**Hand-over after the visit: fused tap-off box with meter**

The customer runs machine halls and data rooms fed by a horizontal busbar trunk, open side to the aisle. They need a plug-in tap-off box that feeds and fuses one three-phase load and meters it for cost allocation. They expect 1,500 a year, mid-priced.

**Supply.** 277/480 V. 65 A continuously, 125 A for up to two hours. They stock NH size 00 fuse links, gG 125 A, and will keep them.

**Trunk.** Housing 200 mm high, with an edge flange 19 mm deep above and below; behind it the housing steps in 15 mm. Five bars, 6 mm thick at 35 mm pitch: N, L1, L2, L3, PE from the top. Outlet window 31 x 180 mm, 45 mm deep, with a keyway 5 deep and 4 wide on the right, midway between N and L1. Bar edges lie 8 mm behind the face. Around the trunk, 40 mm is free above and below, 65 mm back from the face.

**Room.** At most 600 mm along the trunk, 400 mm high with cable entry, 140 mm out from the trunk face. One fitter lifts it: 13 kg without fuse links, and no more than 100 N to plug it on.

**Safety.** The trunk stays live during all work. Earth makes first and breaks last. Nobody may plug or pull a box under load. A 12 mm test finger must reach nothing live, cover shut or open, fuse changes included. The open cover must stand a 30 N push at its free edge.

**Connections.** Load cable from below: five cores of 25 mm², 25 mm over the sheath. Some sites may want 35 mm² later. Terminals must pass the 190 N pull-out test. Modbus over RS485, chained box to box on four-pole A-coded M12 leads. Readings within 2%.

**Place.** Indoors, -5 to +40 °C, IP34.

**Our means.** Sheet-metal, machining, welding, coating and assembly shops; outside suppliers for castings, mouldings, extrusions, pressings, springs, plating, electronics, seals and catalogue switchgear.

# The design

### What the live trunk asks for
The trunk is never switched off, so whatever the fitter touches must be dead or covered, and the box must not become its own load switch. A phase contact that wipes only a few millimetres of trunk bar would draw its arc in the outlet, with the fitter's hands on the box. So I need a break inside the box, and something that forces its use before the box can move.

The other loads are modest. With fuse links I allow 12 kg, or 118 N. Taking that weight halfway out, 62 mm from the trunk face, and tipping about the trunk's lower edge, the upper fastening 189 mm higher sees 118 x 62 / 189 = 39 N.

### One row along the trunk
Fuses, current transformers and terminals could be stacked to keep the box short. A transformer is 65 mm high and a fuse base with its link 80 mm, so a stack is 145 mm before any wall. The limit is 140 mm. I lay everything side by side.

The row keeps the trunk's 35 mm pitch from contact to load terminal, so the bars run straight and never cross. It takes about 296 mm, and the meter's rail stands beside it. To the left, 100 mm stays free for turning the cable cores from the gland into the terminals.

The transformers are 44 mm wide on a 35 mm pitch, so the middle one is set 31 mm along from the others.

### Breaking the phases with the cover
A rotary switch with its own handle would need one interlock to the cover and another to the trunk fastening. Instead the cover carries three U-shaped copper blades. Each bridges two jaws between trunk contact and fuse, so opening the cover breaks every phase twice.

The blade tips leave the jaws completely after 17 mm of lift. At the cover's free edge that is about 27 mm. The cover's rim overlaps the tray by 16 mm, so the gap is then about 11 mm, still too narrow for the finger.

The blades are 3 mm thick with 12 mm prongs: 125 / 36 = 3.5 A/mm². The jaws are 1.5 mm copper; their 17 mm neck is the narrowest place in the phase path, at 125 / 25.5 = 4.9 A/mm², over a short length. Stainless springs press the jaw legs, because copper alone relaxes when warm. The blades float in a moulded holder to find their jaws.

A moulded shroud, with a chamber for each pole, encloses the contacts that stay live. Its blade slots are 4.6 mm wide.

### Clamps that hold the cover open
Screws behind the trunk flange would hold the box, but a loose screw does not stop anyone shutting the cover. I use two cam levers. Raised, a lever lets its claw out 6 mm behind the flange, and the claw turns a quarter turn clear of the trunk. Folded down, it draws the claw in and squeezes a spring by 3 mm, for an estimated 100 N a clamp. The upper one needs 39 N with the cover shut. Open, about 2.4 kg of cover hangs some 270 mm further out and adds 24 x 270 / 189 = 34 N. A 30 N push on its edge, 600 mm out, tips the box about a guide 243 mm to the side and adds 30 x 600 / 243 / 2 = 37 N. At these 110 N the spring gives a little; after 2 mm more its sleeve would meet the housing. A downward push adds 30 x 600 / 189 = 95 N instead: at 168 N those 2 mm are about used up, so the spring's rate has to be worked out for it.

A raised lever stands about 63 mm above the tray's rim, so the cover cannot shut. Two ribs on the clamp housing end the quarter turn, and a turned lever cannot fold down, because it meets the tray's long wall. With the levers down, the claws stand in the way of the trunk. The switch is therefore open whenever the box goes on or comes off.

### Finding the outlet
Two U-shaped guides of 2 mm steel straddle the trunk with 0.3 mm a side. Their straight legs engage 6 mm before the contact carrier's nose arrives. The nose reaches 43 mm into the 45 mm outlet, with 0.4 mm of play at each end, so that it limits the tilt of the box. A key on the nose stops reversed fitting.

Each trunk bar enters a silvered copper fork backed by a stainless spring. The phase forks grip 5 mm past the bar's edge. The earth fork sits 10 mm further forward, so earth leads.

Neutral and earth run through in 20 x 3 mm tinned copper. At an 8.5 mm bolt hole 34.5 mm² is left, or 3.6 A/mm² at 125 A.

The neutral bar stays joined to the trunk and lies bare under the touch guard, so the guard must stay on while fuses are changed. They pass through a window in it, 82 x 106 mm. A collar hangs from the window to 2 mm above the walls of the fuse base. Its tongues reach down between these walls, to 10 mm above the load bars and 11.5 mm above the jaws' feet: too narrow for the finger.

### Enclosure and cover
A moulded shell of 530 x 305 mm needs large tools for 1,500 a year, and would not earth itself. Tray and cover are 1.2 mm DC01, laser cut, folded and powder coated. This asks for one bend radius, corner reliefs and masked earth points. The tray's corners are welded shut.

The cover hangs on two hinges and opens to 100 degrees, where two stays stop it. A 30 N push at the edge, 525 mm from the hinge, acts against a stay lever of 119 mm: 132 N, or 66 N a stay.

A sliding grip draws two catches 7 mm, out of a 5 mm bite under the tray's lip. Their 25 degree ramps let the cover snap shut.

There are no air openings. The walls must shed all the heat. The parts are laid out for air of 65 °C inside; a heat run must show whether it stays below that. At 125 A, 97 W through 0.34 m² of front and sides at 5.5 W/m²K takes 97 / (0.34 x 5.5) = 52 K: 92 °C, nearly reached in two hours. Baffled air openings are needed; their size has to be worked out with IP34 in mind. Foam gaskets at outlet and end plate go from 3 to 2 mm, the cover's hollow profile from 4.5 to 3 mm. The end plate closes a spare opening in the right wall.

### Measuring
Three 150/5 A transformers sit behind the fuses and give 125 x 5 / 150 = 4.17 A at full load. They feed a meter board through shorting terminals, so the meter can be removed safely. The board must isolate the bus side from the mains side. The phase voltage taps pass a small breaker.

### How the pieces are made
- **Copper:** blanked in dies, one thickness for bars and blades. Forks and jaws are formed on a multi-slide.
- **Carrier, shroud, blade holder and clamp housings:** PA6-GF30 V0, moulded with draft and without side cores. The clamp bores are reamed afterwards to run on O-rings.
- **Grip, end plate and meter case:** PC-ABS V0.
- **Mounting plate:** galvanised 2 mm steel, turret punched, with drawn and tapped collars in place of most nuts.
- **Clamp shafts and thrust sleeves:** turned free-cutting steel, zinc plated.
- **Touch guard and fuse collar:** clear 2 mm PC, die cut and bent hot; the collar is glued under the guard.

Bought: NH00 fuse base, transformers, five-pole terminal block for up to 50 mm², M40 gland for 19 to 28 mm cable, M12 ports, breaker, rail terminals and fasteners.

### Order of assembly
Weld and coat the tray, then press in studs and standoffs. Fit end plate, gland and ports, then clamps and contact carrier. Build the power plate outside and screw it in. Lower the forks with their bars and jaws into the carrier, tighten them, grease the contacts and bolt on the shroud. Add the meter rail, harness, fuses and guard. Build the cover with blades, grip and latch, hang it and pin the stays. Last come tests of earthing, insulation, switch and readings, and a fit on a dummy trunk.

### Check against the brief
- **Room:** met. 540 mm of 600 along the trunk over end plate and hinge screws, 351 mm of 400 high with gland, 123 mm of 140 out from the trunk face over the grip.
- **Mass:** about 11 kg estimated against 13 kg; to be weighed.
- **Plugging force:** about 55 N estimated with greased contacts, against 100 N; to be tested, also at -5 °C, where grease and foam stiffen.
- **Trunk fit and fuse links:** met on the given sizes. Behind the trunk face the guides reach 61 mm of the free 65, and the claws stand out 27 mm of the free 40 above and below.
- **Earth first and last:** met with the box held square, by 10 mm. With it tilted in the play of its guides, neutral catches up: 200 cos a + 19 sin a = 200.6 gives a = 0.04 rad, or 140 x 0.04 = 5.6 mm, more than a lead of 5 mm would cover. Only 0.1 mm more play a side, 200.8, gives 0.063 rad, or 8.8 mm. There the nose stops the tilt sooner: when neutral first touches, at least 29 mm of its straight sides stand in the outlet, and 178.7 cos a + 29 sin a = 180 gives 0.054 rad, or 7.6 mm. Earth then still leads by 2.4 mm; to be tested tilted.
- **No plugging or pulling under load:** met by the lever and cover interlock. The switch moves at hand speed, so it is an isolator; the load should be off before the cover opens. Nothing ensures that, and the arc can burn the fitter. The phases need a rotary switch after all, a load-break type that lets the cover open or shut only when off; the levers already tie the cover to the trunk fastening. Its heat and its room, with 600 - 540 = 60 mm left along the trunk, have to be worked out.
- **Test finger:** met with the cover shut, and open with the guard on, fuse changes included. With the guard off, the finger reaches the neutral bar, which stays joined to the trunk; so fuses are changed through the guard's window, and the guard comes off only when the box is off the trunk. The phases are dead or enclosed.
- **65 A and 125 A at 40 °C:** to be tested in a heat run; by the sum above, 125 A is missed.
- **480 V insulation:** to be tested.
- **Push on the open cover:** to be tested, sideways and downward.
- **Load cable:** met for 25 mm² cores. The terminals take 35 mm², but five such cores in one sheath need a larger gland, and a tray with a larger hole for it; neither is drawn yet.
- **Pull-out at 190 N:** to be tested.
- **Modbus and M12 chaining:** ports fitted; communication to be tested.
- **Readings within 2%:** to be tested; the transformers are class 1, which allows 3% at 7.5 A. Light loads need class 0.5S, with 0.75% there. Its phase error of up to 45 minutes of arc adds 1% at a power factor of 0.8, so the board may add no more than the remaining 0.25%. The meter runs only with the cover shut.
- **IP34:** to be tested, above all at the sliding grip and the air openings to come.
- **Price level:** not costed.

### Next
The model that follows has neither the load switch nor the vents yet, and both hold up its release.
1. Place the load switch and its interlock.
2. Size the vents, then make the heat run.

design.py (build123d, millimetres) builds the pieces and their assembly, and ends with product, the parts list, where each made piece names the folder of its shop programs. Its other words: bodies: what moves as one, the first standing still; joins: how the copies of a body hold; joints: a tree, each at 0 in the pose drawn; after: joints that move first; holds_by: the pair that keeps a setting, or hand, or load; stops: copies that meet at the end of a range; loops: pins that close a linkage; followers: pushed along until they touch; springs: their two ends; cables: drawn only; order: each copy with the way it comes from, and how far; show: about six seconds of the product at work; stands: false if it is held, hung or bolted down; mounted: what a wall, door or bench holds; along: threaded on before the wire is fixed; part_of: the larger machine; yearly: how many are made in a year; spec: the ratings, loads, sizes and flows of such a product; turn: leaves its place by turning; aside: pushed off its place meanwhile; tools: tool points with their payload. Part 1 of 2:

FILE: design.py
"""Plug-in busway tap-off box with power meter, 125 A. Sizes hold for the box on its back: x along the trunk, y across it, z out from the rear wall."""
from math import cos, radians, sin, sqrt, tan

from build123d import *


# Cover and tray
WIDTH, HEIGHT, DEPTH = 530, 305, 105
SHEET, SEAM = 1.2, 0.2  # the bend radius equals the thickness
COVER_RIM, COVER_PLAY, LIP, ANGLE_T = 20, 1.3, 12, 1.5
SEAL_T, THIN_SEAL_T, SEAL_W, SEAL_GAP = 4.5, 3, 5, 3  # soft foam, squeezed by a third
COVER_INSIDE = DEPTH - SHEET
TRAY_RIGHT, TRAY_HALF, TRAY_DEPTH = WIDTH / 2 - SHEET - COVER_PLAY, HEIGHT / 2 - SHEET - COVER_PLAY, COVER_INSIDE - SEAL_GAP
TRAY_EARTHS, COVER_EARTH, EARTH_FLANGE = [(-125, -125), (-225, 120)], (-215, 100), 1.5

# Hinges and stays
HINGE_YS, HINGE_SCREW_Z = (-113, 113), 13.5
HINGE_Z, KNUCKLE_R, HINGE_OPEN = 80, 2.1, 100
LEAF_T, MOVING_W, FIXED_W, FIXED_HOLES = 2, 20, 52, [(-16, -17), (16, -17)]
HINGE_X = -WIDTH / 2 + SHEET + LEAF_T + KNUCKLE_R
TRAY_LEFT = HINGE_X + KNUCKLE_R + LEAF_T
STAY_ARM, STAY_L, STAY_W, STAY_T, STAY_Z, STAY_PLAY, CLEVIS_D = 150, 340, 12, 2, 90, 0.3, 4
STAY_X, STAY_Y = HINGE_X + STAY_ARM, TRAY_HALF - LIP - 3
OPEN_EYE = Vector(STAY_ARM, STAY_Z - HINGE_Z).rotate(Axis.Z, HINGE_OPEN)
SLOT_X0, SLOT_X1 = HINGE_X + OPEN_EYE.X + sqrt(STAY_L ** 2 - (HINGE_Z + OPEN_EYE.Y - STAY_Z) ** 2), STAY_X + STAY_L + 3

# Grip and latch, from the middle of the grip on the cover's face
WALL = 2.5
GRIP_X, GRIP_W, GRIP_L, GRIP_H, BEVEL = 199, 82.5, 148, 7, 5
TROUGH_W, TROUGH_L, TROUGH_DEPTH, TROUGH_R = 31, 102, 11, 11
RIB_FOOT, RIB_TOP, RIB_H = 56.5, 39, 9
GUIDE_L, WIPER_W, WIPER_GAP = 53, 3, 2
LATCH_HALF, LATCH_X0, LATCH_X1, LATCH_T, LATCH_DROP = 77, -32, 43, 2, 17
LATCH_TRAVEL, LATCH_BITE, LATCH_RAMP, CATCH_DROP = 7, 5, 25, 22
LATCH_PLAY = 0.4  # the cover's paint takes 0.14 of the play
LATCH_Z, LATCH_SCREWS = -SHEET - LATCH_PLAY, [(x, y) for x in (-23, 23) for y in (-38, 38)]
LATCH_SPRING_YS, LATCH_SPRING_D, LATCH_SPRING_L, LATCH_SPRING_WIRE = (-61.5, 61.5), 11, 16, 0.7

# End plate, gland and data ports
FITTING_Z = 48
END_L, END_W, END_STEP, END_RISE, END_GAP = 178, 70, 6, 5.5, 2
END_SEAL_INSET = 1  # keeps the gasket clear of the gate's vestige on the plate's rim
END_SCREWS = [(x, y) for x in (-13, 13) for y in (-68, 68)]
GLAND_X, GLAND_D, GLAND_AF, GLAND_L = -191.5, 40, 50, 48  # EN 62444 M40 x 1.5
SOCKET_X, SOCKET_D, PLUG_X, PLUG_D = 131.5, 16, 213, 20  # IEC 61076-2-101 M12, four poles, A-coded
PORT_PINS = [(1.8, 1.8), (-1.8, 1.8), (-1.8, -1.8), (1.8, -1.8)]

PITCH, TRUNK_H, TRUNK_FLANGE, TRUNK_BAR = 35, 200, 19, 6
POLE_YS = [PITCH * k for k in (2, 1, 0, -1, -2)]  # N, L1, L2, L3, PE
PHASE_YS = POLE_YS[1:4]
GUIDE_XS, GUIDE_T, GUIDE_W, GUIDE_REACH = (-228, 228), 2, 30, 63
FORK_X, FORK_T, FORK_W, FORK_L, EARTH_LEAD = 107, 1.5, 16, 50, 10
BACKING_T, BACKING_L = 0.8, 40
NOSE_W, NOSE_L, NOSE_Z, NOSE_LEAD, CARRIER_TOP, KEY_H, FLANGE_T = 30, 179.2, -45, 4, 50, 4, 3  # the nose's length limits the tilt, so that earth keeps its lead
CARRIER_STUDS, BAR_SCREW_X, LEDGE_X, FLANGE_TOP = [(x, y) for x in (-9, 18) for y in (-100, 100)], 21, 11, SHEET + FLANGE_T

# Trunk clamps
CLAMP_X, CLAMP_Y, CLAMP_TURN, CLAMP_STUDS = 0, 115, 90, [(-26, 0), (26, 0)]
CLAW_T, CLAW_REACH, CLAW_SQUEEZE = 3, 26, 3
CLAW_Z = CLAW_SQUEEZE - GUIDE_T - TRUNK_FLANGE  # the trunk's flange holds the claw back, and so squeezes the clamp spring
SHAFT_BORE, SLEEVE_D, SLEEVE_Z, WELL_D, SEAT_Z, HOUSING_TOP, STOP_TOP = 12, 18, CLAW_Z + 1, 23.4, 20, 53, 70
THRUST_D, THRUST_Z, COLLAR_D, COLLAR_Z, CAM_Z = 22.8, 44, 28, 58, 61
CAM_LOW, CAM_HIGH, CAM_R, LEVER_T, LEVER_W, LEVER_REACH, LEVER_LIFT = 8, 17, 6, 2, 16.6, 95, 90
SHAFT_D, PIVOT_Z, SHAFT_FLATS, SHAFT_CHAMFER, SHAFT_BEVEL = SHAFT_BORE - 0.2, CAM_Z + CAM_HIGH, (-4.3, 5.1), 1.8, 6
FLAT_L, SHAFT_THREAD, GROOVE_D, GROOVE_W, RING_SEAT = CLAW_T - 0.2, 10, 9.6, 2, 1.5
CLAMP_SPRING_D, CLAMP_SPRING_WIRE, RETURN_SPRING_D, RETURN_SPRING_WIRE, RETURN_SEAT_Z = 21, 3, 22.4, 1.4, SEAT_Z - FLANGE_T

# Power section
STANDOFF, PLATE_T, PLATE_X0, PLATE_X1, PLATE_HALF, PLATE_RIM = 8, 2, -170, 70, 97, 12
PLATE_SCREWS = [(x, y) for x in (-162, 58) for y in (-85, 85)]
BAR_W, BAR_T, BOLT_HOLE, POST_H, POST_STUD = 20, 3, 8.5, 25, 8
LOAD_X, SET_SCREW_X, SET_SCREW_Z, CORE_Z, CORE_D = -123, -20.5, 30, 24, 11
BLOCK_FLOOR, TUNNEL_TOP, BLOCK_H, BLOCK_END, BLOCK_EAR_T = 12, 42, 56, 9.5, 5
BLOCK_SCREWS, EARTH_POST, JOGGLE_X = [(LOAD_X - 38, s * 1.5 * PITCH) for s in (-1, 1)], (-60, POLE_YS[4]), -106
FUSE_X, FUSE_BOLT = 10, 50  # IEC 60269-2 size 00, M8 terminals
FUSE_SCREWS = [(FUSE_X, y) for y in (-PITCH, PITCH)]
CT_SPOTS, CT_FOOT, CT_H = list(zip((-98, -67, -98), PHASE_YS)), 28, 65
CT_SCREWS = [(x, y + s * CT_FOOT) for x, y in CT_SPOTS for s in (-1, 1)]
GUARD_T, GUARD_X0, GUARD_X1, GUARD_HALF, GUARD_SKIRT, HARNESS_X, SPACER_L, RETAINER_T = 2, -132.5, 70, 96, 72, 50, 85, 0.5
WINDOW_L, WINDOW_W, COLLAR_DROP, TONGUE_W, TONGUE_DROP = 82, 106, 21.5, 29, 47.5  # fuses are changed through the guard's window
SPACERS = [(x, s * y) for x, y in ((-66, 1.5 * PITCH), (32, 85)) for s in (-1, 1)]
PLATE_TOP = STANDOFF + PLATE_T
BAR_Z, GUARD_Z = PLATE_TOP + POST_H, PLATE_TOP + SPACER_L + RETAINER_T
POLES = list(zip(POLE_YS, [BAR_Z] * 4 + [BAR_Z - EARTH_LEAD]))

# Disconnector: three blades on the cover bridge two jaws each, ahead of the fuses
JAW_T, JAW_W, JAW_H, JAW_REACH, JAW_NECK, JAW_FOOT, JAW_SPRING_T, JAW_SPRING_H = 1.5, 14, 31, 22.5, 17, 26, BACKING_T, 26
JAW_XS = FUSE_X + FUSE_BOLT, FORK_X
SWITCH_X, PRONG_X = sum(JAW_XS) / 2 + JAW_REACH, (JAW_XS[1] - JAW_XS[0]) / 2
PRONG_W, BRIDGE_H, BLADE_WIPE, LINER_T = 12, 13, 8, 2
HOLDER_W, HOLDER_L, HOLDER_STUDS, HOLDER_Z = 76, 130, [(x, y) for x in (-20, 20) for y in (-56, 56)], COVER_INSIDE - LINER_T
SHROUD_W, SHROUD_L, SHROUD_TOP, SHROUD_T = 70, 184, 84, 2

# Meter and its rail, EN 60715 35 x 7.5
RAIL_X, RAIL_W, RAIL_H, RAIL_T, RAIL_L, RAIL_SCREW_YS = 200, 35, 7.5, 1, 220, (-103, 103)
METER_L, METER_W, METER_H, METER_SHOULDER, METER_NOSE, METER_WALL = 90, 72, 41, 28, 45, 2
BOARD_L, BOARD_W, BOARD_T, BOARD_Z = 85, 67, 1.6, 7
METER_SCREWS, CLAMP_ROW_X, LED_AT = [(-36, -27), (36, 27)], 37, (6, 29)
VOLT_YS, AMP_YS, BUS_YS = [-4.5 - 7.5 * k for k in range(4)], [28.5 - 7.5 * k for k in range(6)], [9, 14, 19]
TERMINAL_W, TERMINAL_L, BREAKER_W, BREAKER_L, BREAKER_PITCH, END_STOP_W, ENTRY_Z = 8, 72, 45, 90, 14, 9.5, 26
RAIL_TOP, BOARD_TOP, ROW_HALF = STANDOFF + RAIL_H, BOARD_Z + BOARD_T, (METER_W + 7 * TERMINAL_W + BREAKER_W) / 2
METER_Y, BREAKER_Y = -ROW_HALF + METER_W / 2, ROW_HALF - BREAKER_W / 2
TERMINAL_YS = [-ROW_HALF + METER_W + TERMINAL_W * (k + 0.5) for k in range(7)]

CUT, COMMON = Mode.SUBTRACT, Mode.INTERSECT


def level(z):
    return Plane.XY.offset(z)


def block(x0, x1, y0, y1, z0, z1, mode=Mode.ADD):
    with Locations((x0, y0, z0)):
        Box(x1 - x0, y1 - y0, z1 - z0, align=Align.MIN, mode=mode)


def rounds(d, z0, z1, spots=((0, 0),), mode=Mode.ADD, taper=0, plane=Plane.XY):
    """Round bosses or holes of diameter d at z0, running to z1."""
    with BuildSketch(plane.offset(z0)) as s, Locations(*spots):
        Circle(d / 2)
    extrude(s.sketch, z1 - z0, taper=taper, mode=mode)


def pads(w, l, z0, z1, spots=((0, 0),), mode=Mode.ADD, taper=0, r=0):
    """Rectangular pads or pockets of w x l at z0, running to z1."""
    with BuildSketch(level(z0)) as s, Locations(*spots):
        RectangleRounded(w, l, r) if r else Rectangle(w, l)
    extrude(s.sketch, z1 - z0, taper=taper, mode=mode)


def prism(plane, outline, width, mode=Mode.ADD):
    with BuildSketch(plane) as s:
        Polygon(*outline, align=None)
    extrude(s.sketch, width / 2, both=True, mode=mode)


def turned(*outline, mode=Mode.ADD):
    with BuildSketch(Plane.XZ) as s:
        Polygon(*outline, align=None)
    revolve(s.sketch, Axis.Z, mode=mode)


def hexagon(flats, z0, z1):
    with BuildSketch(level(z0)) as s:
        RegularPolygon(flats / 2, 6, major_radius=False)
    extrude(s.sketch, z1 - z0)


def bent(plane, middle, t, width, r=None):
    """Bent sheet from its middle line; the inside radius is t unless given."""
    with BuildSketch(plane) as s:
        with BuildLine():
            FilletPolyline(*middle, radius=(r or t) + t / 2)
        trace(line_width=t)
    extrude(s.sketch, width / 2, both=True)


def both_sides(*half):
    return [(-u, v) for u, v in reversed(half)] + list(half)


# ---- Enclosure
def pan(x0, x1, half, depth, lip=0):
    """Four walls folded up from a floor; the long walls lap the short ones, and may have lips."""
    m, corner, x = SHEET / 2, 2 * SHEET, (x0 + x1) / 2
    rim = [(half - m, depth - m), (half - lip, depth - m)] if lip else [(half - m, depth)]
    bent(Plane.XZ, [(x0 + m, depth), (x0 + m, m), (x1 - m, m), (x1 - m, depth)], SHEET, 2 * (half - corner))
    bent(Plane.YZ.offset(x), both_sides((half - m, m), *rim), SHEET, x1 - x0 - 2 * corner)
    pads(SHEET, 2 * (half - SHEET - SEAM), corner, depth, [(x0 + m, 0), (x1 - m, 0)])
    pads(x1 - x0, SHEET, corner, depth - corner if lip else depth, [(x, s * (half - m)) for s in (-1, 1)])
    if lip:
        pads(x1 - x0 - 2 * (SHEET + SEAM), lip - corner, depth - SHEET, depth, [(x, s * (half - (lip + corner) / 2)) for s in (-1, 1)])


def angle(foot, leg, length):
    bent(Plane.XZ, [(ANGLE_T / 2, -leg), (ANGLE_T / 2, -ANGLE_T / 2), (foot, -ANGLE_T / 2)], ANGLE_T, length)


def make_end_lip():
    """Carries the lip across each end of the tray."""
    with BuildPart() as p:
        angle(LIP - SHEET, 18, 2 * (TRAY_HALF - LIP - SEAM))
    return p.part


def make_stay_rail():
    """Hangs under a long lip; the end of its slot stops the cover."""
    with BuildPart() as p:
        angle(12, 20, round(SLOT_X1 - SLOT_X0) + 20)
        with BuildSketch(Plane.YZ), Locations((0, STAY_Z - TRAY_DEPTH + SHEET)):
            SlotOverall(SLOT_X1 - SLOT_X0 + CLEVIS_D, CLEVIS_D + 0.4)
        extrude(amount=ANGLE_T, mode=CUT)
    return p.part


def make_stay_lug():
    with BuildPart() as p:
        angle(16, 20, 60)
        rounds(CLEVIS_D + 0.3, 0, ANGLE_T, [(0, STAY_Z - COVER_INSIDE)], CUT, plane=Plane.YZ)
    return p.part


def make_stay():
    with BuildPart() as p:
        pads(STAY_L + STAY_W, STAY_W, 0, STAY_T, r=4)
        rounds(CLEVIS_D + 0.2, 0, STAY_T, [(s * STAY_L / 2, 0) for s in (-1, 1)], CUT)
    return p.part


def make_tray():
    with BuildPart() as p:
        pan(TRAY_LEFT, TRAY_RIGHT, TRAY_HALF, TRAY_DEPTH, LIP)  # corner seams and reliefs are welded shut, but drawn as folded
        pads(NOSE_W + KEY_H + 0.6, NOSE_L + 0.6, 0, SHEET, [(FORK_X + KEY_H / 2, 0)], CUT, r=1.5)  # plug window
        rounds(RETURN_SPRING_D + 0.6, 0, SHEET, on_clamps([(0, 0)]), CUT)
        rounds(5, 0, SHEET, TRAY_STUDS, CUT)
        rounds(7.1, 0, SHEET, TRAY_STANDOFFS, CUT)
        rounds(6.4, TRAY_LEFT, TRAY_LEFT + SHEET, LEAF_SCREWS, CUT, plane=Plane.YZ)
        rounds(4, TRAY_RIGHT - SHEET, TRAY_RIGHT, END_HOLES, CUT, plane=Plane.YZ)
        with BuildSketch(Plane.YZ.offset(TRAY_RIGHT)), Locations((0, FITTING_Z)):
            RectangleRounded(116, 40, 6)  # spare entry
        extrude(amount=-SHEET, mode=CUT)
        for x, d in (GLAND_X, GLAND_D), (SOCKET_X, SOCKET_D), (PLUG_X, PLUG_D):
            rounds(d + 0.3, TRAY_HALF - SHEET, TRAY_HALF, [(x, FITTING_Z)], CUT, plane=Plane.XZ)
    return p.part


def spring_windows(x, side, z0, z1):
    """Windows for the latch springs, each with a tongue at the end that the spring bears on."""
    end = x + side * LATCH_SPRING_L / 2
    with BuildSketch(level(z0)) as s, Locations(*[(end, y) for y in LATCH_SPRING_YS]):
        inward = (Align.MAX if side > 0 else Align.MIN, Align.CENTER)
        Rectangle(LATCH_SPRING_L + 2, LATCH_SPRING_D + 0.6, align=inward)
        Rectangle(4, 7, align=inward, mode=CUT)
    extrude(s.sketch, z1 - z0, mode=CUT)


def make_cover():
    with BuildPart() as p:
        pan(-WIDTH / 2, WIDTH / 2, HEIGHT / 2, COVER_RIM)
        pads(GUIDE_L - 0.15 + LATCH_TRAVEL, TROUGH_L + 2 * WALL + 0.4, 0, SHEET, [(GRIP_X - LATCH_TRAVEL / 2, 0)], CUT)  # grip window
        spring_windows(GRIP_X, -1, 0, SHEET)
        rounds(5.5, -WIDTH / 2, -WIDTH / 2 + SHEET, [(y, DEPTH - HINGE_Z - HINGE_SCREW_Z) for y in HINGE_YS], CUT, plane=Plane.YZ)
    return p.part


def gasket(w, l, band, t, r):
    with BuildPart() as p:
        pads(w, l, 0, t, r=r)
        pads(w - 2 * band, l - 2 * band, 0, t, mode=CUT, r=1.5)
    return p.part


def make_cover_gasket():
    """A hollow profile, drawn solid."""
    return gasket(TRAY_RIGHT - TRAY_LEFT - 10, 2 * TRAY_HALF - 10, SEAL_W, SEAL_T, 4)


def make_plug_gasket():
    return gasket(NOSE_W + KEY_H + 0.6 + 2 * SEAL_W, NOSE_L + 0.6 + 2 * SEAL_W, SEAL_W, THIN_SEAL_T, 4)


def make_end_gasket():
    return gasket(END_W - 2 * END_SEAL_INSET, END_L - 2 * END_SEAL_INSET, END_STEP, THIN_SEAL_T, 3 - END_SEAL_INSET)


def make_grip_gasket():
    """A wiper round the cover's windows; its slip film faces the cover."""
    return gasket(GRIP_W - 2 * WIPER_W, GRIP_L - 2 * WIPER_W, WIPER_W, THIN_SEAL_T, 2)


def leaf(width, length):
    """A hinge leaf that runs down from its curled knuckle."""
    r = KNUCKLE_R + LEAF_T / 2
    with BuildSketch(Plane.XZ) as s:
        with BuildLine():
            Line((r, -length), (r, 0))
            CenterArc((0, 0), r, 0, 280)
        trace(line_width=LEAF_T)
    extrude(s.sketch, width / 2, both=True)


def make_fixed_leaf():
    with BuildPart() as p:
        leaf(FIXED_W, 26)
        pads(12, MOVING_W + 0.6, -6, 6, mode=CUT)
        rounds(5.5, KNUCKLE_R, KNUCKLE_R + LEAF_T, FIXED_HOLES, CUT, plane=Plane.YZ)
    return p.part


def make_moving_leaf():
    with BuildPart() as p:
        leaf(MOVING_W, 22)
        rounds(6.4, KNUCKLE_R, KNUCKLE_R + LEAF_T, [(0, -HINGE_SCREW_Z)], CUT, plane=Plane.YZ)
    return p.part


def trough(grow, top):
    """The finger trough, or with grow the wall round it."""
    flare = 2 * grow + 2 * (top - GRIP_H + WALL) * tan(radians(1))
    with BuildPart() as p:
        pads(TROUGH_W + flare, TROUGH_L + flare, top, -TROUGH_DEPTH - grow, taper=1)
        fillet(p.edges().group_by(Axis.Z)[0].filter_by(Axis.Y), TROUGH_R + grow)
    return p.part


def make_grip():
    ceiling, cup = GRIP_H - WALL, TROUGH_W / 2 + WALL
    with BuildPart() as p:
        pads(GRIP_W, GRIP_L, 0, GRIP_H, taper=1, r=2)
        pads(GRIP_W - 2 * BEVEL, GRIP_L - 2 * BEVEL, GRIP_H, 0, mode=COMMON, taper=-45)
        for z, w, l in (GRIP_H, RIB_FOOT, TROUGH_L), (GRIP_H + RIB_H, RIB_TOP, TROUGH_L - 0.4):
            with BuildSketch(level(z)):
                Rectangle(w, l)
        loft()
        pads(GRIP_W - 2 * WIPER_W + 0.4, GRIP_L - 2 * WIPER_W + 0.4, 0, WIPER_GAP, mode=CUT, taper=1)  # seat for the gasket
        pads(GRIP_W - 4 * WIPER_W, GRIP_L - 4 * WIPER_W, WIPER_GAP, ceiling, mode=CUT, taper=10)  # hollow back
        for s in -1, 1:  # ribs cored round the screw bosses
            with BuildPart(mode=CUT):
                for z, x0, x1, l in (ceiling, cup, cup + 9.3, TROUGH_L - 5), (ceiling + 7.5, cup + 0.2, cup + 1.8, TROUGH_L - 5.4):
                    with BuildSketch(level(z)), Locations((s * (x0 + x1) / 2, 0)):
                        Rectangle(x1 - x0, l)
                loft()
                rounds(6, ceiling, GRIP_H + RIB_H, LATCH_SCREWS, CUT, taper=-1)
        add(trough(WALL, ceiling))
        pads(GUIDE_L, WALL, ceiling, LATCH_Z, [(0, s * (TROUGH_L + WALL) / 2) for s in (-1, 1)], taper=1)  # guide ribs
        rounds(6, ceiling, LATCH_Z, LATCH_SCREWS, taper=1)
        rounds(2.4, LATCH_Z, 8.5, LATCH_SCREWS, CUT, taper=0.6)
        add(trough(0, GRIP_H + RIB_H), mode=CUT)
    return p.part

def make_latch():
    y, z, root, edge = LATCH_HALF - LATCH_T / 2, LATCH_Z - LATCH_T / 2, LATCH_X1, LATCH_X1 + 2 * LATCH_T
    catch, tip = TRAY_DEPTH - ANGLE_T - DEPTH, TRAY_RIGHT - LIP + LATCH_BITE - GRIP_X
    land = catch - 1.5
    heel = tip - (CATCH_DROP + land) * tan(radians(LATCH_RAMP))
    with BuildPart() as p:
        bent(Plane.YZ.offset((LATCH_X0 + root) / 2), both_sides((y, z), (y, -LATCH_DROP)), LATCH_T, root - LATCH_X0)
        bent(Plane.XZ, [(0, z), (edge, z), (edge, -LATCH_DROP)], LATCH_T, 2 * (LATCH_HALF - 3 * LATCH_T))  # carries the catches' load to the screws
        for s in -1, 1:  # catches with their ramps
            prism(Plane.XZ.offset(s * y), [(root, catch), (root - 5, -LATCH_DROP), (root, -CATCH_DROP), (heel, -CATCH_DROP), (tip, land), (tip, catch)], LATCH_T)
        pads(TROUGH_W + 2 * WALL + 0.4, TROUGH_L + 2 * WALL + 0.4, 0, -5, mode=CUT)
        rounds(3.3, 0, -5, LATCH_SCREWS, CUT)
        spring_windows(0, 1, 0, -5)
    return p.part


def make_end_plate():
    foot = 2 * END_STEP
    with BuildPart() as p:
        pads(END_W, END_L, 0, WALL, taper=1, r=3)
        pads(END_W - foot, END_L - foot, WALL, WALL + END_RISE, taper=45)
        pads(END_W - foot - 2, END_L - foot - 2, 0, END_RISE, mode=CUT, taper=45)  # hollow back
        rounds(7.5, END_RISE + 0.5, -END_GAP, END_SCREWS, taper=1)  # the bosses limit the gasket's squeeze
        rounds(2.8, -END_GAP, END_RISE + 0.5, END_SCREWS, CUT)
    return p.part


# ---- Trunk guides and clamps
def on_clamps(spots):
    return [(CLAMP_X + s * x, s * (CLAMP_Y + y)) for s in (1, -1) for x, y in spots]

def make_trunk_guide():
    y, flare = TRUNK_H / 2 + 0.3 + GUIDE_T / 2, 12
    with BuildPart() as p:
        bent(Plane.YZ, both_sides((y, -GUIDE_T / 2), (y, flare - GUIDE_REACH), (y + flare * tan(radians(25)), -GUIDE_REACH)), GUIDE_T, GUIDE_W)
    return p.part


def housing_moulding():
    tube, stop, draft = 29, LEVER_W / 2 + 1.6, 0.6
    with BuildPart() as p:
        pads(68, 35, SHEET, FLANGE_TOP, [(0, 1.5)], taper=1, r=10)
        pads(9, 3, STOP_TOP, SHEET, [(13.5, -stop)], taper=-draft)  # two ribs stop the raised lever's quarter turn
        pads(3, 9, STOP_TOP, SHEET, [(-stop, 13.5)], taper=-draft)
        rounds(COLLAR_D + 0.6, HOUSING_TOP, STOP_TOP, mode=CUT, taper=-draft)
        rounds(tube, SHEET, HOUSING_TOP, taper=draft)
        rounds(WELL_D, HOUSING_TOP, SEAT_Z, mode=CUT, taper=draft)
        rounds(WELL_D, SHEET, RETURN_SEAT_Z, mode=CUT, taper=draft)
        rounds(28.6, SHEET, SHEET + RING_SEAT, mode=CUT, taper=1)
        rounds(SLEEVE_D + 0.3, RETURN_SEAT_Z, SLEEVE_Z, taper=draft)
        for end in SLEEVE_Z, SEAT_Z:
            rounds(SHAFT_BORE - 0.8, SHEET, end, mode=CUT, taper=-draft)
        rounds(SHAFT_BORE + 1.6, SEAT_Z, SEAT_Z - 3, mode=CUT, taper=20)  # leads the O-ring in
        rounds(5.5, SHEET, FLANGE_TOP, CLAMP_STUDS, CUT)
    return p.part


def make_clamp_housing():
    with BuildPart() as p:
        add(housing_moulding())
        rounds(SHAFT_BORE, SLEEVE_Z, SEAT_Z, mode=CUT)
    return p.part


SHAFT_ENDS = CLAW_Z - FLAT_L, PIVOT_Z + SHAFT_D / 2


def make_clamp_shaft():
    (low, high), r = SHAFT_ENDS, SHAFT_D / 2
    with BuildPart() as p:
        turned((0, low), (r - 0.4, low), (r, low + 0.4), (r, high - SHAFT_CHAMFER), (r - SHAFT_CHAMFER, high), (0, high))
        turned((GROOVE_D / 2, 0), (SHAFT_BORE, 0), (SHAFT_BORE, GROOVE_W), (GROOVE_D / 2, GROOVE_W), mode=CUT)
        pads(SHAFT_BORE, 4, low, CLAW_Z, [(0, SHAFT_FLATS[0] - 2), (0, SHAFT_FLATS[1] + 2)], CUT)  # unequal flats: the claw fits one way only
        rounds(6, low, low + SHAFT_THREAD, mode=CUT)  # M6
        rounds(5, low, low + SHAFT_THREAD + 3, mode=CUT)
        prism(Plane.XZ, [(-r, high), (-r, high - SHAFT_BEVEL), (SHAFT_BEVEL - r, high)], SHAFT_BORE, CUT)  # the lever's back swings past this bevel, from the top to the side
        rounds(CLEVIS_D + 0.1, -SHAFT_BORE, SHAFT_BORE, [(0, PIVOT_Z)], CUT, plane=Plane.XZ)
    return p.part


def make_claw():
    with BuildPart() as p:
        rounds(24, 0, -CLAW_T)
        pads(20, CLAW_REACH, 0, -CLAW_T, [(0, -CLAW_REACH / 2)], r=4)
        with BuildSketch() as hole:
            Circle(SHAFT_BORE / 2)
            with Locations((0, sum(SHAFT_FLATS) / 2)):
                Rectangle(SHAFT_BORE + 1, SHAFT_FLATS[1] - SHAFT_FLATS[0] + 0.2, mode=COMMON)
        extrude(hole.sketch, -CLAW_T, mode=CUT)
    return p.part


def make_thrust_sleeve():
    with BuildPart() as p:
        rounds(THRUST_D, THRUST_Z, COLLAR_Z)
        chamfer(p.edges().sort_by(Axis.Z)[0], 0.5)
        rounds(COLLAR_D, COLLAR_Z, CAM_Z)
        rounds(SHAFT_BORE, THRUST_Z, CAM_Z, mode=CUT)
    return p.part


def lever_channel():
    """About its pivot. Both cheeks are cams, with a flat for each end of the swing; folded down, the lever lies 10 degrees past centre."""
    y, back, arm = (LEVER_W - LEVER_T) / 2, (SHAFT_D + LEVER_T) / 2, -4
    with BuildPart() as p:
        bent(Plane.YZ, both_sides((y, back), (y, -2 * CAM_HIGH)), LEVER_T, 3 * LEVER_REACH)
        with BuildSketch(Plane.XZ) as side:
            Polygon((-CAM_LOW, CAM_HIGH), (-CAM_LOW, -CAM_HIGH), (10, -CAM_HIGH), (22, arm), (LEVER_REACH, arm), (LEVER_REACH, CAM_HIGH), align=None)
            cam, *corners = side.vertices().filter_by_position(Axis.Y, -CAM_HIGH, arm).sort_by(Axis.X)
            fillet(cam, CAM_R)
            fillet(corners, 3)
        extrude(amount=LEVER_W, both=True, mode=COMMON)
    return p.part


def make_clamp_lever():
    with BuildPart() as p:
        add(lever_channel())
        rounds(CLEVIS_D + 0.1, -LEVER_W, LEVER_W, mode=CUT, plane=Plane.XZ)
    return p.part


# ---- Plug contacts and bars
def carrier_pockets():
    with BuildPart() as p:
        pads(BAR_W + 4.8, PITCH - 2, CARRIER_TOP, NOSE_Z + 3, [(0, y) for y in POLE_YS], taper=0.5, r=1.5)
    return p.part


def stud_flange(z):
    pads(47, 212, z, z + FLANGE_T, [(4.5, 0)], taper=1, r=4)
    rounds(5.5, z, z + FLANGE_T, CARRIER_STUDS, CUT)


def make_contact_carrier():
    slot = TRUNK_BAR / 2 + 0.5
    with BuildPart() as p:
        for end in CARRIER_TOP, NOSE_Z:
            pads(NOSE_W, NOSE_L, SHEET, end, taper=0.5, r=2)
        pads(2 * KEY_H, 3, SHEET, NOSE_Z, [(NOSE_W / 2, 1.5 * PITCH)], taper=0.5)  # key against reversed fitting
        pads(NOSE_W - 2 * NOSE_LEAD, NOSE_L - 2 * NOSE_LEAD, NOSE_Z, CARRIER_TOP, mode=COMMON, taper=-40)  # leads nose and key into the outlet
        stud_flange(SHEET)
        for y, z in POLES[::4]:  # neutral and earth bars pass through, and are screwed down
            rounds(9, SHEET, z, [(BAR_SCREW_X, y)], taper=0.5)
            pads(5, 2.6, SHEET, z, [(NOSE_W / 2 + 1, y)], taper=0.5)
            rounds(3.6, z, z - 11.5, [(BAR_SCREW_X, y)], CUT, taper=0.6)
            rounds(4.6, SHEET, z - 14, [(BAR_SCREW_X, y)], CUT, taper=0.6)
            prism(Plane.YZ.shift_origin((0, y, 0)), both_sides((BAR_W / 2 + 0.3, z), (BAR_W / 2 + 0.6, CARRIER_TOP)), 2 * NOSE_W, CUT)
        pads(10, JAW_NECK + 0.8, BAR_Z, CARRIER_TOP, [(NOSE_W / 2, y) for y in PHASE_YS], CUT, taper=-1)  # notches for the jaws' necks
        for y in POLE_YS:  # funnels for the trunk bars
            prism(Plane.YZ.shift_origin((0, y, 0)), both_sides((slot, -6), (slot + 0.3, NOSE_Z + 2), (slot + 2.3, NOSE_Z)), 2 * NOSE_W, CUT)
        add(carrier_pockets(), mode=CUT)
        pads(3, 1.6, BAR_Z, NOSE_Z + 3, [(-LEDGE_X, y + s * 9) for y in PHASE_YS for s in (-1, 1)], taper=-0.5)  # ledges under the jaws' feet
    return p.part


def flared(corner, length, degrees, way=-1):
    return corner[0] + length * sin(radians(degrees)), corner[1] + way * length * cos(radians(degrees))


def beside(root, crown, z, gap):
    """The point at height z that lies gap outside a contact's leg."""
    slope = (crown[0] - root[0]) / (crown[1] - root[1])
    return root[0] + slope * (z - root[1]) + gap * sqrt(1 + slope ** 2), z


FORK_ROOT, FORK_CROWN = (9.8, -FORK_T / 2), (TRUNK_BAR / 2 - 0.5 + FORK_T / 2, -FORK_L)


def make_contact_fork():
    """Its legs keep the square nut from turning."""
    with BuildPart() as p:
        bent(Plane.YZ, both_sides(FORK_ROOT, FORK_CROWN, flared(FORK_CROWN, 16, 10)), FORK_T, FORK_W, r=2)
        rounds(BOLT_HOLE, 0, -FORK_T, mode=CUT)
    return p.part


def make_backing_spring():
    touch = beside(FORK_ROOT, FORK_CROWN, -BACKING_L, (FORK_T + BACKING_T) / 2 - 0.1)
    with BuildPart() as p:
        bent(Plane.YZ, both_sides((15.4, BAR_T + BACKING_T / 2), touch, flared(touch, 5, 25)), BACKING_T, FORK_W, r=4 * BACKING_T)
        rounds(BOLT_HOLE, BAR_T, BAR_T + BACKING_T, mode=CUT)
    return p.part


def bar(*holes, drop=0):
    """A copper bar with holes (x, d), the first at its origin; a joggle may drop its far end."""
    start, m = holes[0][0], BAR_T / 2
    x0, x1, joggle = -holes[0][1] / 2 - 5.5, holes[-1][0] - start + holes[-1][1] / 2 + 5.5, JOGGLE_X - start
    with BuildPart() as p:
        pads(x1 - x0, BAR_W, -drop, BAR_T, [((x0 + x1) / 2, 0)], r=2)
        if drop:
            with BuildPart(mode=COMMON):
                bent(Plane.XZ, [(x0, m), (joggle, m), (joggle + drop / tan(radians(20)), m - drop), (x1, m - drop)], BAR_T, BAR_W)
        for x, d in holes:
            rounds(d, -drop, BAR_T, [(x - start, 0)], CUT)
    return p.part


def make_load_bar():
    return bar((LOAD_X, BOLT_HOLE), (FUSE_X - FUSE_BOLT, BOLT_HOLE))


def make_through_bar():
    return bar((LOAD_X, BOLT_HOLE), (FORK_X, BOLT_HOLE), (FORK_X + BAR_SCREW_X, 4.5))


def make_earth_bar():
    return bar((LOAD_X, BOLT_HOLE), (EARTH_POST[0], BOLT_HOLE), (FORK_X, BOLT_HOLE), (FORK_X + BAR_SCREW_X, 4.5), drop=EARTH_LEAD)


COLLARS = {4: (1.7, CT_SCREWS), 5: (2, FUSE_SCREWS + SPACERS[:2] + BLOCK_SCREWS)}  # thread: height, places
PLATE_HOLES = {5.5: PLATE_SCREWS, 6.4: [*SPACERS[2:], EARTH_POST]}


def make_mounting_plate():
    y = PLATE_HALF - PLATE_T / 2
    with BuildPart() as p:
        bent(Plane.YZ.offset((PLATE_X0 + PLATE_X1) / 2), both_sides((y, PLATE_T / 2), (y, PLATE_RIM)), PLATE_T, PLATE_X1 - PLATE_X0)
        for d, spots in PLATE_HOLES.items():
            rounds(d, 0, PLATE_T, spots, CUT)
        for d, (h, spots) in COLLARS.items():
            rounds(d + PLATE_T, 0, -h, spots)
            rounds(d, -h, PLATE_T, spots, CUT)
    return p.part


def make_touch_guard():
    """Its ends lap behind the terminal block and the switch shroud, and no gap round it passes a finger."""
    m, r, low = GUARD_T / 2, 3, GUARD_T - GUARD_SKIRT
    with BuildPart() as p:
        bent(Plane.YZ.offset((GUARD_X0 + GUARD_X1) / 2), both_sides((GUARD_HALF - m, m), (GUARD_HALF - m, low)), GUARD_T, GUARD_X1 - GUARD_X0 - 2 * (GUARD_T + r), r)
        bent(Plane.XZ, [(GUARD_X0 + m, -34), (GUARD_X0 + m, m), (GUARD_X1 - m, m), (GUARD_X1 - m, -20)], GUARD_T, 2 * (GUARD_HALF - GUARD_T - r), r)
        pads(9, 10, low, low + 32, [(HARNESS_X, -GUARD_HALF), (HARNESS_X, GUARD_HALF), (EARTH_POST[0], -GUARD_HALF)], CUT)  # for the harness and the earth bond
        rounds(5.5, 0, GUARD_T, SPACERS, CUT)
        pads(WINDOW_L, WINDOW_W, 0, GUARD_T, [(FUSE_X, 0)], CUT, r=3)
    return p.part


def make_fuse_collar():
    """Hangs under the guard's window; its tongues reach down between the fuse base's walls, and keep a finger from the neutral bar."""
    with BuildPart() as p:
        pads(WINDOW_L + 2 * GUARD_T, WINDOW_W + 2 * GUARD_T, 0, -COLLAR_DROP, r=3 + GUARD_T)
        pads(WINDOW_L, WINDOW_W, 0, -COLLAR_DROP, mode=CUT, r=3)
        pads(GUARD_T, TONGUE_W, 0, -TONGUE_DROP, [(s * (WINDOW_L + GUARD_T) / 2, y) for s in (-1, 1) for y in PHASE_YS])
    return p.part


# ---- Disconnector
JAW_ROOT, JAW_CROWN = (12.5, JAW_T / 2), ((BAR_T + JAW_T) / 2 - 0.1, JAW_H)
BLADE_L, POCKET_H, PHASE_SPOTS = 2 * PRONG_X + PRONG_W, BRIDGE_H + 0.3, [(0, y) for y in PHASE_YS]
PRONG_SPOTS = [(s * PRONG_X, y) for s in (-1, 1) for y in PHASE_YS]


def make_switch_jaw():
    """About its bolt. The blade first and last touches the flares, so that the arc spares the crowns."""
    with BuildPart() as p:
        pads(24.2, JAW_FOOT, 0, JAW_T, r=2)
        block(0, JAW_REACH, -JAW_NECK / 2, JAW_NECK / 2, 0, JAW_T)
        bent(Plane.YZ.offset(JAW_REACH), both_sides(JAW_ROOT, JAW_CROWN, flared(JAW_CROWN, 9, 12, 1)), JAW_T, JAW_W, r=2)
        rounds(BOLT_HOLE, 0, JAW_T, mode=CUT)
    return p.part


def make_jaw_spring():
    touch = beside(JAW_ROOT, JAW_CROWN, JAW_SPRING_H, (JAW_T + JAW_SPRING_T) / 2 - 0.15)
    with BuildPart() as p:
        bent(Plane.YZ, both_sides((14.8, -JAW_SPRING_T / 2), touch, flared(touch, 4, 15, 1)), JAW_SPRING_T, JAW_W, r=4 * JAW_SPRING_T)
    return p.part


def make_switch_blade():
    reach = HOLDER_Z - BAR_Z - JAW_H + BLADE_WIPE
    with BuildPart() as p:
        with BuildSketch(Plane.XZ) as s:
            Rectangle(BLADE_L, reach, align=(Align.CENTER, Align.MIN))
            with Locations((0, BRIDGE_H)):
                Rectangle(BLADE_L - 2 * PRONG_W, reach, align=(Align.CENTER, Align.MIN), mode=CUT)
            fillet(s.vertices(), 1.5)
        extrude(amount=BAR_T / 2, both=True)
    return p.part


def blade_pockets():
    with BuildPart() as p:
        pads(BLADE_L + 0.8, BAR_T + 0.7, 0, POCKET_H + WALL, PHASE_SPOTS, taper=0.5)
        pads(BLADE_L - 2 * PRONG_W - 3, 4 * PITCH, POCKET_H, POCKET_H + WALL, mode=CUT, taper=-1)
    return p.part


def make_blade_holder():
    """Each blade floats in its pocket, and finds its jaws."""
    with BuildPart() as p:
        pads(HOLDER_W, HOLDER_L, 0, WALL, taper=1, r=4)
        pads(BLADE_L + 5, BAR_T + 5, WALL, POCKET_H + WALL, PHASE_SPOTS, taper=1)
        pads(2, HOLDER_L - 10, WALL, 10, [(s * (BLADE_L + 3) / 2, 0) for s in (-1, 1)], taper=1)
        add(blade_pockets(), mode=CUT)
        rounds(5.5, 0, WALL, HOLDER_STUDS, CUT)
    return p.part


def make_holder_liner():
    """Shuts the blades in, and insulates them from the cover."""
    with BuildPart() as p:
        pads(HOLDER_W, HOLDER_L, 0, LINER_T, r=4)
        rounds(8.5, 0, LINER_T, HOLDER_STUDS, CUT)
    return p.part


def shroud_body():
    roof, slots = SHROUD_TOP - SHROUD_T, [(SWITCH_X - FORK_X + x, y) for x, y in PRONG_SPOTS]
    with BuildPart() as p:
        pads(SHROUD_W, SHROUD_L, FLANGE_TOP, SHROUD_TOP, [(SWITCH_X - FORK_X, 0)], taper=0.5, r=3)
        for z, flare in (roof, 1), (roof + 0.5, 45):  # funnelled slots for the blades, too narrow for a finger
            pads(PRONG_W + 3, BAR_T + 1.6, z, SHROUD_TOP, slots, CUT, taper=-flare)
    return p.part


def make_switch_shroud():
    """About the carrier, on whose studs it stays: it encloses the phases, which the trunk keeps live while the cover is open."""
    t, x, roof = SHROUD_T, SWITCH_X - FORK_X, SHROUD_TOP - SHROUD_T
    with BuildPart() as p:
        stud_flange(FLANGE_TOP)
        add(shroud_body())
        pads(SHROUD_W - 2 * t, SHROUD_L - 2 * t, FLANGE_TOP, roof, [(x, 0)], CUT, taper=0.5, r=1)
        pads(SHROUD_W - t, 2.4, roof, BAR_Z - 12, [(x, y - PITCH / 2) for y in POLE_YS[:4]], taper=0.5)  # a chamber for each pole
        pads(2.4, 3 * PITCH, roof, BAR_Z + JAW_T + 0.1, [(-LEDGE_X, 0), (LEDGE_X, 0)], taper=0.5)  # these part the two jaws, and hold the forks down
        with BuildPart(mode=CUT):  # room for the carrier's walls
            pads(NOSE_W + 0.6, NOSE_L, FLANGE_TOP, CARRIER_TOP + 0.2, taper=0.5)
            pads(BAR_W + 6, JAW_FOOT, CARRIER_TOP + 0.2, BAR_Z, PHASE_SPOTS, CUT, taper=1)
        for y, z in POLES:  # notches for bars and jaws
            w, h = (JAW_FOOT, JAW_T) if y in PHASE_YS else (BAR_W, BAR_T)
            pads(6, w + 1, z + h + 0.5, FLANGE_TOP, [(x - SHROUD_W / 2, y)], CUT, taper=-1)
    return p.part


# ---- Meter
HOOK_YS, HOOK_W, HOOK_X, HOOK_Z = (-22, 22), 10, RAIL_W / 2 + 0.15, -RAIL_T - 0.1


def base_body():
    with BuildPart() as p:
        pads(METER_L, METER_W, BOARD_TOP, 0, taper=1, r=3)
        rounds(6.4, 0, BOARD_Z - METER_WALL, METER_SCREWS, CUT, taper=1)
    return p.part

def make_meter_base():
    w = METER_WALL
    with BuildPart() as p:
        add(base_body())
        pads(METER_L - 2 * w, METER_W - 2 * w, BOARD_TOP, w, mode=CUT, taper=1, r=1)
        rounds(10, w, BOARD_Z, METER_SCREWS, taper=1)
        pads(3.5, 1.5, w, BOARD_Z, [(s * (METER_L / 2 - 2.5), y) for s in (-1, 1) for y in (-23, -8, 6, 21)], taper=1)  # ribs under the terminals
        add(base_body(), mode=COMMON)
        rounds(3.2, 0, BOARD_Z, METER_SCREWS, CUT)
        pads(2, HOOK_W, 0, w, [(1 - HOOK_X, y) for y in HOOK_YS], CUT)
        pads(2, 44, 0, w, [(HOOK_X - 1, 0), (HOOK_X + 4, 0)], CUT)  # two slots leave a beam that springs; pushed hard against it, the meter tips off the rail
        for y in HOOK_YS:
            prism(Plane.XZ.offset(y), [(-HOOK_X - u, z) for u, z in ((0, 0), (2, 0), (2, -3), (-1.6, -3), (-1.6, HOOK_Z), (0, HOOK_Z))], HOOK_W)
        prism(Plane.XZ, [(HOOK_X + u, z) for u, z in ((0, 0), (2, 0), (2, -3), (0.4, -3), (-0.9, HOOK_Z - 0.5), (-0.9, HOOK_Z), (0, HOOK_Z))], HOOK_W)
    return p.part


def hood_body(inset):
    with BuildPart() as p:
        pads(METER_L - 2 * inset, METER_W - 2 * inset, BOARD_TOP, METER_H - inset, taper=1, r=3 - inset)
        pads(METER_L, 2 * METER_W, METER_SHOULDER - inset, METER_H, [(s * ((METER_NOSE + METER_L) / 2 - inset), 0) for s in (-1, 1)], CUT, taper=-1)
    return p.part


def make_meter_hood():
    w = METER_WALL
    with BuildPart() as p:
        add(hood_body(0))
        add(hood_body(w), mode=CUT)
        for s, ys in (1, VOLT_YS), (1, BUS_YS), (-1, AMP_YS):  # wire entries and screwdriver holes
            pads(8, max(ys) - min(ys) + 6, BOARD_TOP, BOARD_TOP + 9, [(s * METER_L / 2, (ys[0] + ys[-1]) / 2)], CUT, taper=1)
            rounds(3.6, METER_SHOULDER - w, METER_SHOULDER, [(s * CLAMP_ROW_X, y) for y in ys], CUT)
        rounds(6.8, METER_SHOULDER - w, BOARD_TOP, METER_SCREWS, taper=1)
        rounds(2.4, BOARD_TOP, METER_SHOULDER - w, METER_SCREWS, CUT, taper=0.6)
        rounds(3, METER_H - w, METER_H, [LED_AT], CUT)
    return p.part


def make_meter_board():
    with BuildPart() as p:
        pads(BOARD_L, BOARD_W, 0, BOARD_T)
        rounds(3.2, 0, BOARD_T, METER_SCREWS, CUT)
    return p.part


# ---- Bought units
def make_gland_body():
    with BuildPart() as p:
        hexagon(GLAND_AF, 0, 8)
        rounds(56, 0, 8, mode=COMMON)
        turned((0, -12), (GLAND_D / 2, -12), (GLAND_D / 2, 8), *[(21 - 1.2 * (k % 2 == 0), 8 + k * 0.95) for k in range(10)], (21, 30), (0, 30))
        rounds(30, -12, 30, mode=CUT)
    return p.part


def make_gland_cap():
    with BuildPart() as p:
        hexagon(GLAND_AF, 17.5, 38)
        turned((0, 17.5), (28, 17.5), (29, 18), (29, 35.5), (GLAND_AF / 2, 38), (0, 38), mode=COMMON)
        rounds(GLAND_AF - 1, 38, GLAND_L)
        fillet(p.edges().sort_by(Axis.Z)[-1], 9)
        turned((0, 17.5), (21, 17.5), (21, 30), (18, 30), (18, 44), (14, 44), (14, GLAND_L), (0, GLAND_L), mode=CUT)
    return p.part


def make_gland_insert():
    with BuildPart() as p:
        turned((14, 30), (18, 30), (18, 44), (0, 44), (0, 42), (14, 42))  # shut by a membrane until the cable is fitted
    return p.part


def make_data_socket():
    with BuildPart() as p:
        hexagon(19, 0, 2.4)
        turned((0, -10), (SOCKET_D / 2, -10), (SOCKET_D / 2, 0), (7.5, 0), (7.5, 10), (7, 10.5), (6, 10.5), (6, 2), (4, 2), (4, 10), (0, 10))
        rounds(1.2, 3, 10, PORT_PINS, CUT)
        rounds(1.2, -10, -14, PORT_PINS)
    return p.part

def make_data_plug():
    """The M12 plug lies recessed in its low body."""
    with BuildPart() as p:
        turned((0, -10), (PLUG_D / 2, -10), (PLUG_D / 2, 0), (13.7, 0), (13.7, 4.5), (11.8, 8), (8.5, 8), (8.5, -3), (6, -3), (6, 7.5), (4.2, 7.5), (4.2, -1), (0, -1))
        with BuildSketch(level(4.5)), PolarLocations(13.7, 10):  # notches round the rim
            Rectangle(4, 2)
        extrude(amount=4, mode=CUT)
        rounds(1, -1, 5, PORT_PINS)
        rounds(1.2, -10, -14, PORT_PINS)
    return p.part


def make_fuse_base():
    with BuildPart() as p:
        pads(120, 3 * PITCH, 0, 6)
        pads(38, 3 * PITCH, 6, POST_H - 3, [(-41, 0), (41, 0)])
        pads(120, 2, 6, 62, [(0, s * y) for s in (-1, 1) for y in (PITCH / 2, 1.5 * PITCH - 1)])
        rounds(13, 11, POST_H, [(s * FUSE_BOLT, y) for s in (-1, 1) for y in PHASE_YS], CUT)
        rounds(5.5, 0, 6, [(x - FUSE_X, y) for x, y in FUSE_SCREWS], CUT)
    return p.part


def make_fuse_clip():
    with BuildPart() as p:
        bent(Plane.YZ.offset(31.5), both_sides((5, POST_H + 0.4), (3.2, 46), (6, 53)), 0.8, 12)
    return p.part


def make_fuse_terminal():
    with BuildPart() as p:
        block(25.5, 60, -10, 10, POST_H - 3, POST_H)
        rounds(13, 16, POST_H, [(FUSE_BOLT, 0)])
        rounds(8, 16, POST_H, [(FUSE_BOLT, 0)], CUT)
    return p.part


def make_fuse_link():
    with BuildPart() as p:
        pads(49, 29, POST_H - 3, 65, r=2)
        pads(78.5, 6, 35, 50)
        pads(2, 10, 65, 80, [(-23.5, 0), (23.5, 0)])
    return p.part


def make_transformer():
    with BuildPart() as p:
        pads(30, 44, 0, CT_H - 3, r=3)
        pads(14, 2 * CT_FOOT + 10, 0, 3)
        pads(30, BAR_W + 0.6, POST_H - 4, POST_H + BAR_T + 4, mode=CUT)
        rounds(8, CT_H - 3, CT_H, [(0, -9), (0, 9)])
        rounds(4.5, 0, 3, [(0, -CT_FOOT), (0, CT_FOOT)], CUT)
    return p.part


def terminal_metal():
    with BuildPart() as p:
        pads(16, 18, BLOCK_FLOOR, TUNNEL_TOP, [(SET_SCREW_X, 0)])
        block(SET_SCREW_X, BLOCK_END, -9, 9, BLOCK_FLOOR, POST_H)
    return p.part


def make_load_terminal():
    """A tunnel for the core, and a tongue for the bar."""
    with BuildPart() as p:
        add(terminal_metal())
        rounds(CORE_D, SET_SCREW_X - 8, SET_SCREW_X + 6.5, [(0, CORE_Z)], CUT, plane=Plane.YZ)
        rounds(10, CORE_Z, TUNNEL_TOP, [(SET_SCREW_X, 0)], CUT)
        rounds(8, BLOCK_FLOOR, POST_H, mode=CUT)
    return p.part


def make_terminal_screw():
    with BuildPart() as p:
        rounds(10, SET_SCREW_Z, TUNNEL_TOP)
        with BuildSketch(level(TUNNEL_TOP)):
            RegularPolygon(2.5, 6, major_radius=False)
        extrude(amount=-6, mode=CUT)
    return p.part


def make_terminal_block():
    """Core entries and key holes are too narrow for a finger, and the key holes keep the screws in."""
    mouth, half, ears = SET_SCREW_X - 11, 2.5 * PITCH + 1, [(x - LOAD_X, y) for x, y in BLOCK_SCREWS]
    with BuildPart() as p:
        block(mouth, -10, -half, half, 0, BLOCK_H)
        block(mouth, BLOCK_END, -half, half, 0, BLOCK_FLOOR)
        pads(20, 2, BLOCK_FLOOR, 45, [(BLOCK_END - 10, PITCH * (k - 2.5)) for k in range(6)])
        pads(14, 14, 0, BLOCK_EAR_T, ears)
        rounds(5.5, 0, BLOCK_EAR_T, ears, CUT)
        with Locations(*[(0, y) for y in POLE_YS]):
            add(terminal_metal(), mode=CUT)
        rounds(CORE_D, mouth, SET_SCREW_X, [(y, CORE_Z) for y in POLE_YS], CUT, plane=Plane.YZ)
        rounds(7, TUNNEL_TOP, BLOCK_H, [(SET_SCREW_X, y) for y in POLE_YS], CUT)
    return p.part


def post(flats, length, stud, thread, depth):
    """A hexagon post with a stud below and a thread above."""
    with BuildPart() as p:
        hexagon(flats, 0, length)
        rounds(stud, 0, -POST_STUD)
        rounds(thread, length, length - depth, mode=CUT)
    return p.part


def make_rail():
    m = RAIL_T / 2
    with BuildPart() as p:
        bent(Plane.XZ, both_sides((13, m - RAIL_H), (13, -m), (RAIL_W / 2, -m)), RAIL_T, RAIL_L, r=0.8)
        rounds(5.5, -RAIL_H, 0, [(0, y) for y in RAIL_SCREW_YS], CUT)
    return p.part


def rail_unit(width, length, shoulder, nose, height, pole_ys=()):
    """A stepped case with a rail foot, and a screw and wire entry at each end of each pole."""
    with BuildPart() as p:
        prism(Plane.XZ, both_sides((length / 2, -4), (length / 2, shoulder), (nose / 2, shoulder), (nose / 2, height)), width)
        prism(Plane.XZ, both_sides((16, -4), (16, -RAIL_T), (RAIL_W / 2, -RAIL_T), (RAIL_W / 2, 0)), width, CUT)
        for s in (-1, 1) * bool(pole_ys):
            rounds(5, shoulder, shoulder - 5, [(s * (length / 2 - 8), y) for y in pole_ys], CUT)
            rounds(4, s * length / 2, s * (length / 2 - 4), [(y, ENTRY_Z) for y in pole_ys], CUT, plane=Plane.YZ)
    return p.part


def make_breaker():
    with BuildPart() as p:
        add(rail_unit(BREAKER_W, BREAKER_L, 44, 45, 64, (-BREAKER_PITCH, 0, BREAKER_PITCH)))
        rounds(30, 64, 66)
        pads(28, 7, 66, 72, r=3)
    return p.part


LUG_T, LUG_REACH, LUG_H, BOND_T, BOND_REACH, BOND_D = 0.8, 12, 14, 1.2, 20, 8.4


def make_ring_lug():
    with BuildPart() as p:
        rounds(14, 0, LUG_T)
        block(0, LUG_REACH, -2, 2, 0, LUG_T)
        rounds(4.6, 0, LUG_H, [(LUG_REACH, 0)])  # the crimped barrel, drawn solid
        rounds(8.4, 0, LUG_T, mode=CUT)
    return p.part


def make_bond_lug():
    with BuildPart() as p:
        rounds(16, 0, BOND_T)
        block(0, 12, -6, 6, 0, BOND_T)
        rounds(BOND_D, 10, BOND_REACH, [(0, BOND_D / 2 + 0.1)], plane=Plane.YZ)  # the crimped barrel, drawn solid
        rounds(8.4, 0, BOND_T, mode=CUT)
    return p.part


# ---- Standard parts
def screw(d, length, head_d, head_h, land, key=0, point=0):
    """Button head with a hexagon key, or pan head with a cross recess."""
    with BuildPart() as p:
        with BuildSketch(Plane.XZ):
            with BuildLine():
                Polyline((head_d / 2, land), (head_d / 2, 0), (d / 2, 0), (d / 2, (point or 0.5) - length), (0.3 if point else d / 2 - 0.5, -length), (0, -length), (0, head_h), (head_d / 4, head_h))
                RadiusArc((head_d / 4, head_h), (head_d / 2, land), head_d / 2)
            make_face()
        revolve(axis=Axis.Z)
        with BuildSketch(level(head_h)):
            if key:
                RegularPolygon(key / 2, 6, major_radius=False)
            else:
                Rectangle(head_d / 2 - 0.2, d / 5), Rectangle(d / 5, head_d / 2 - 0.2)
        extrude(amount=-0.6 * head_h, mode=CUT)
    return p.part
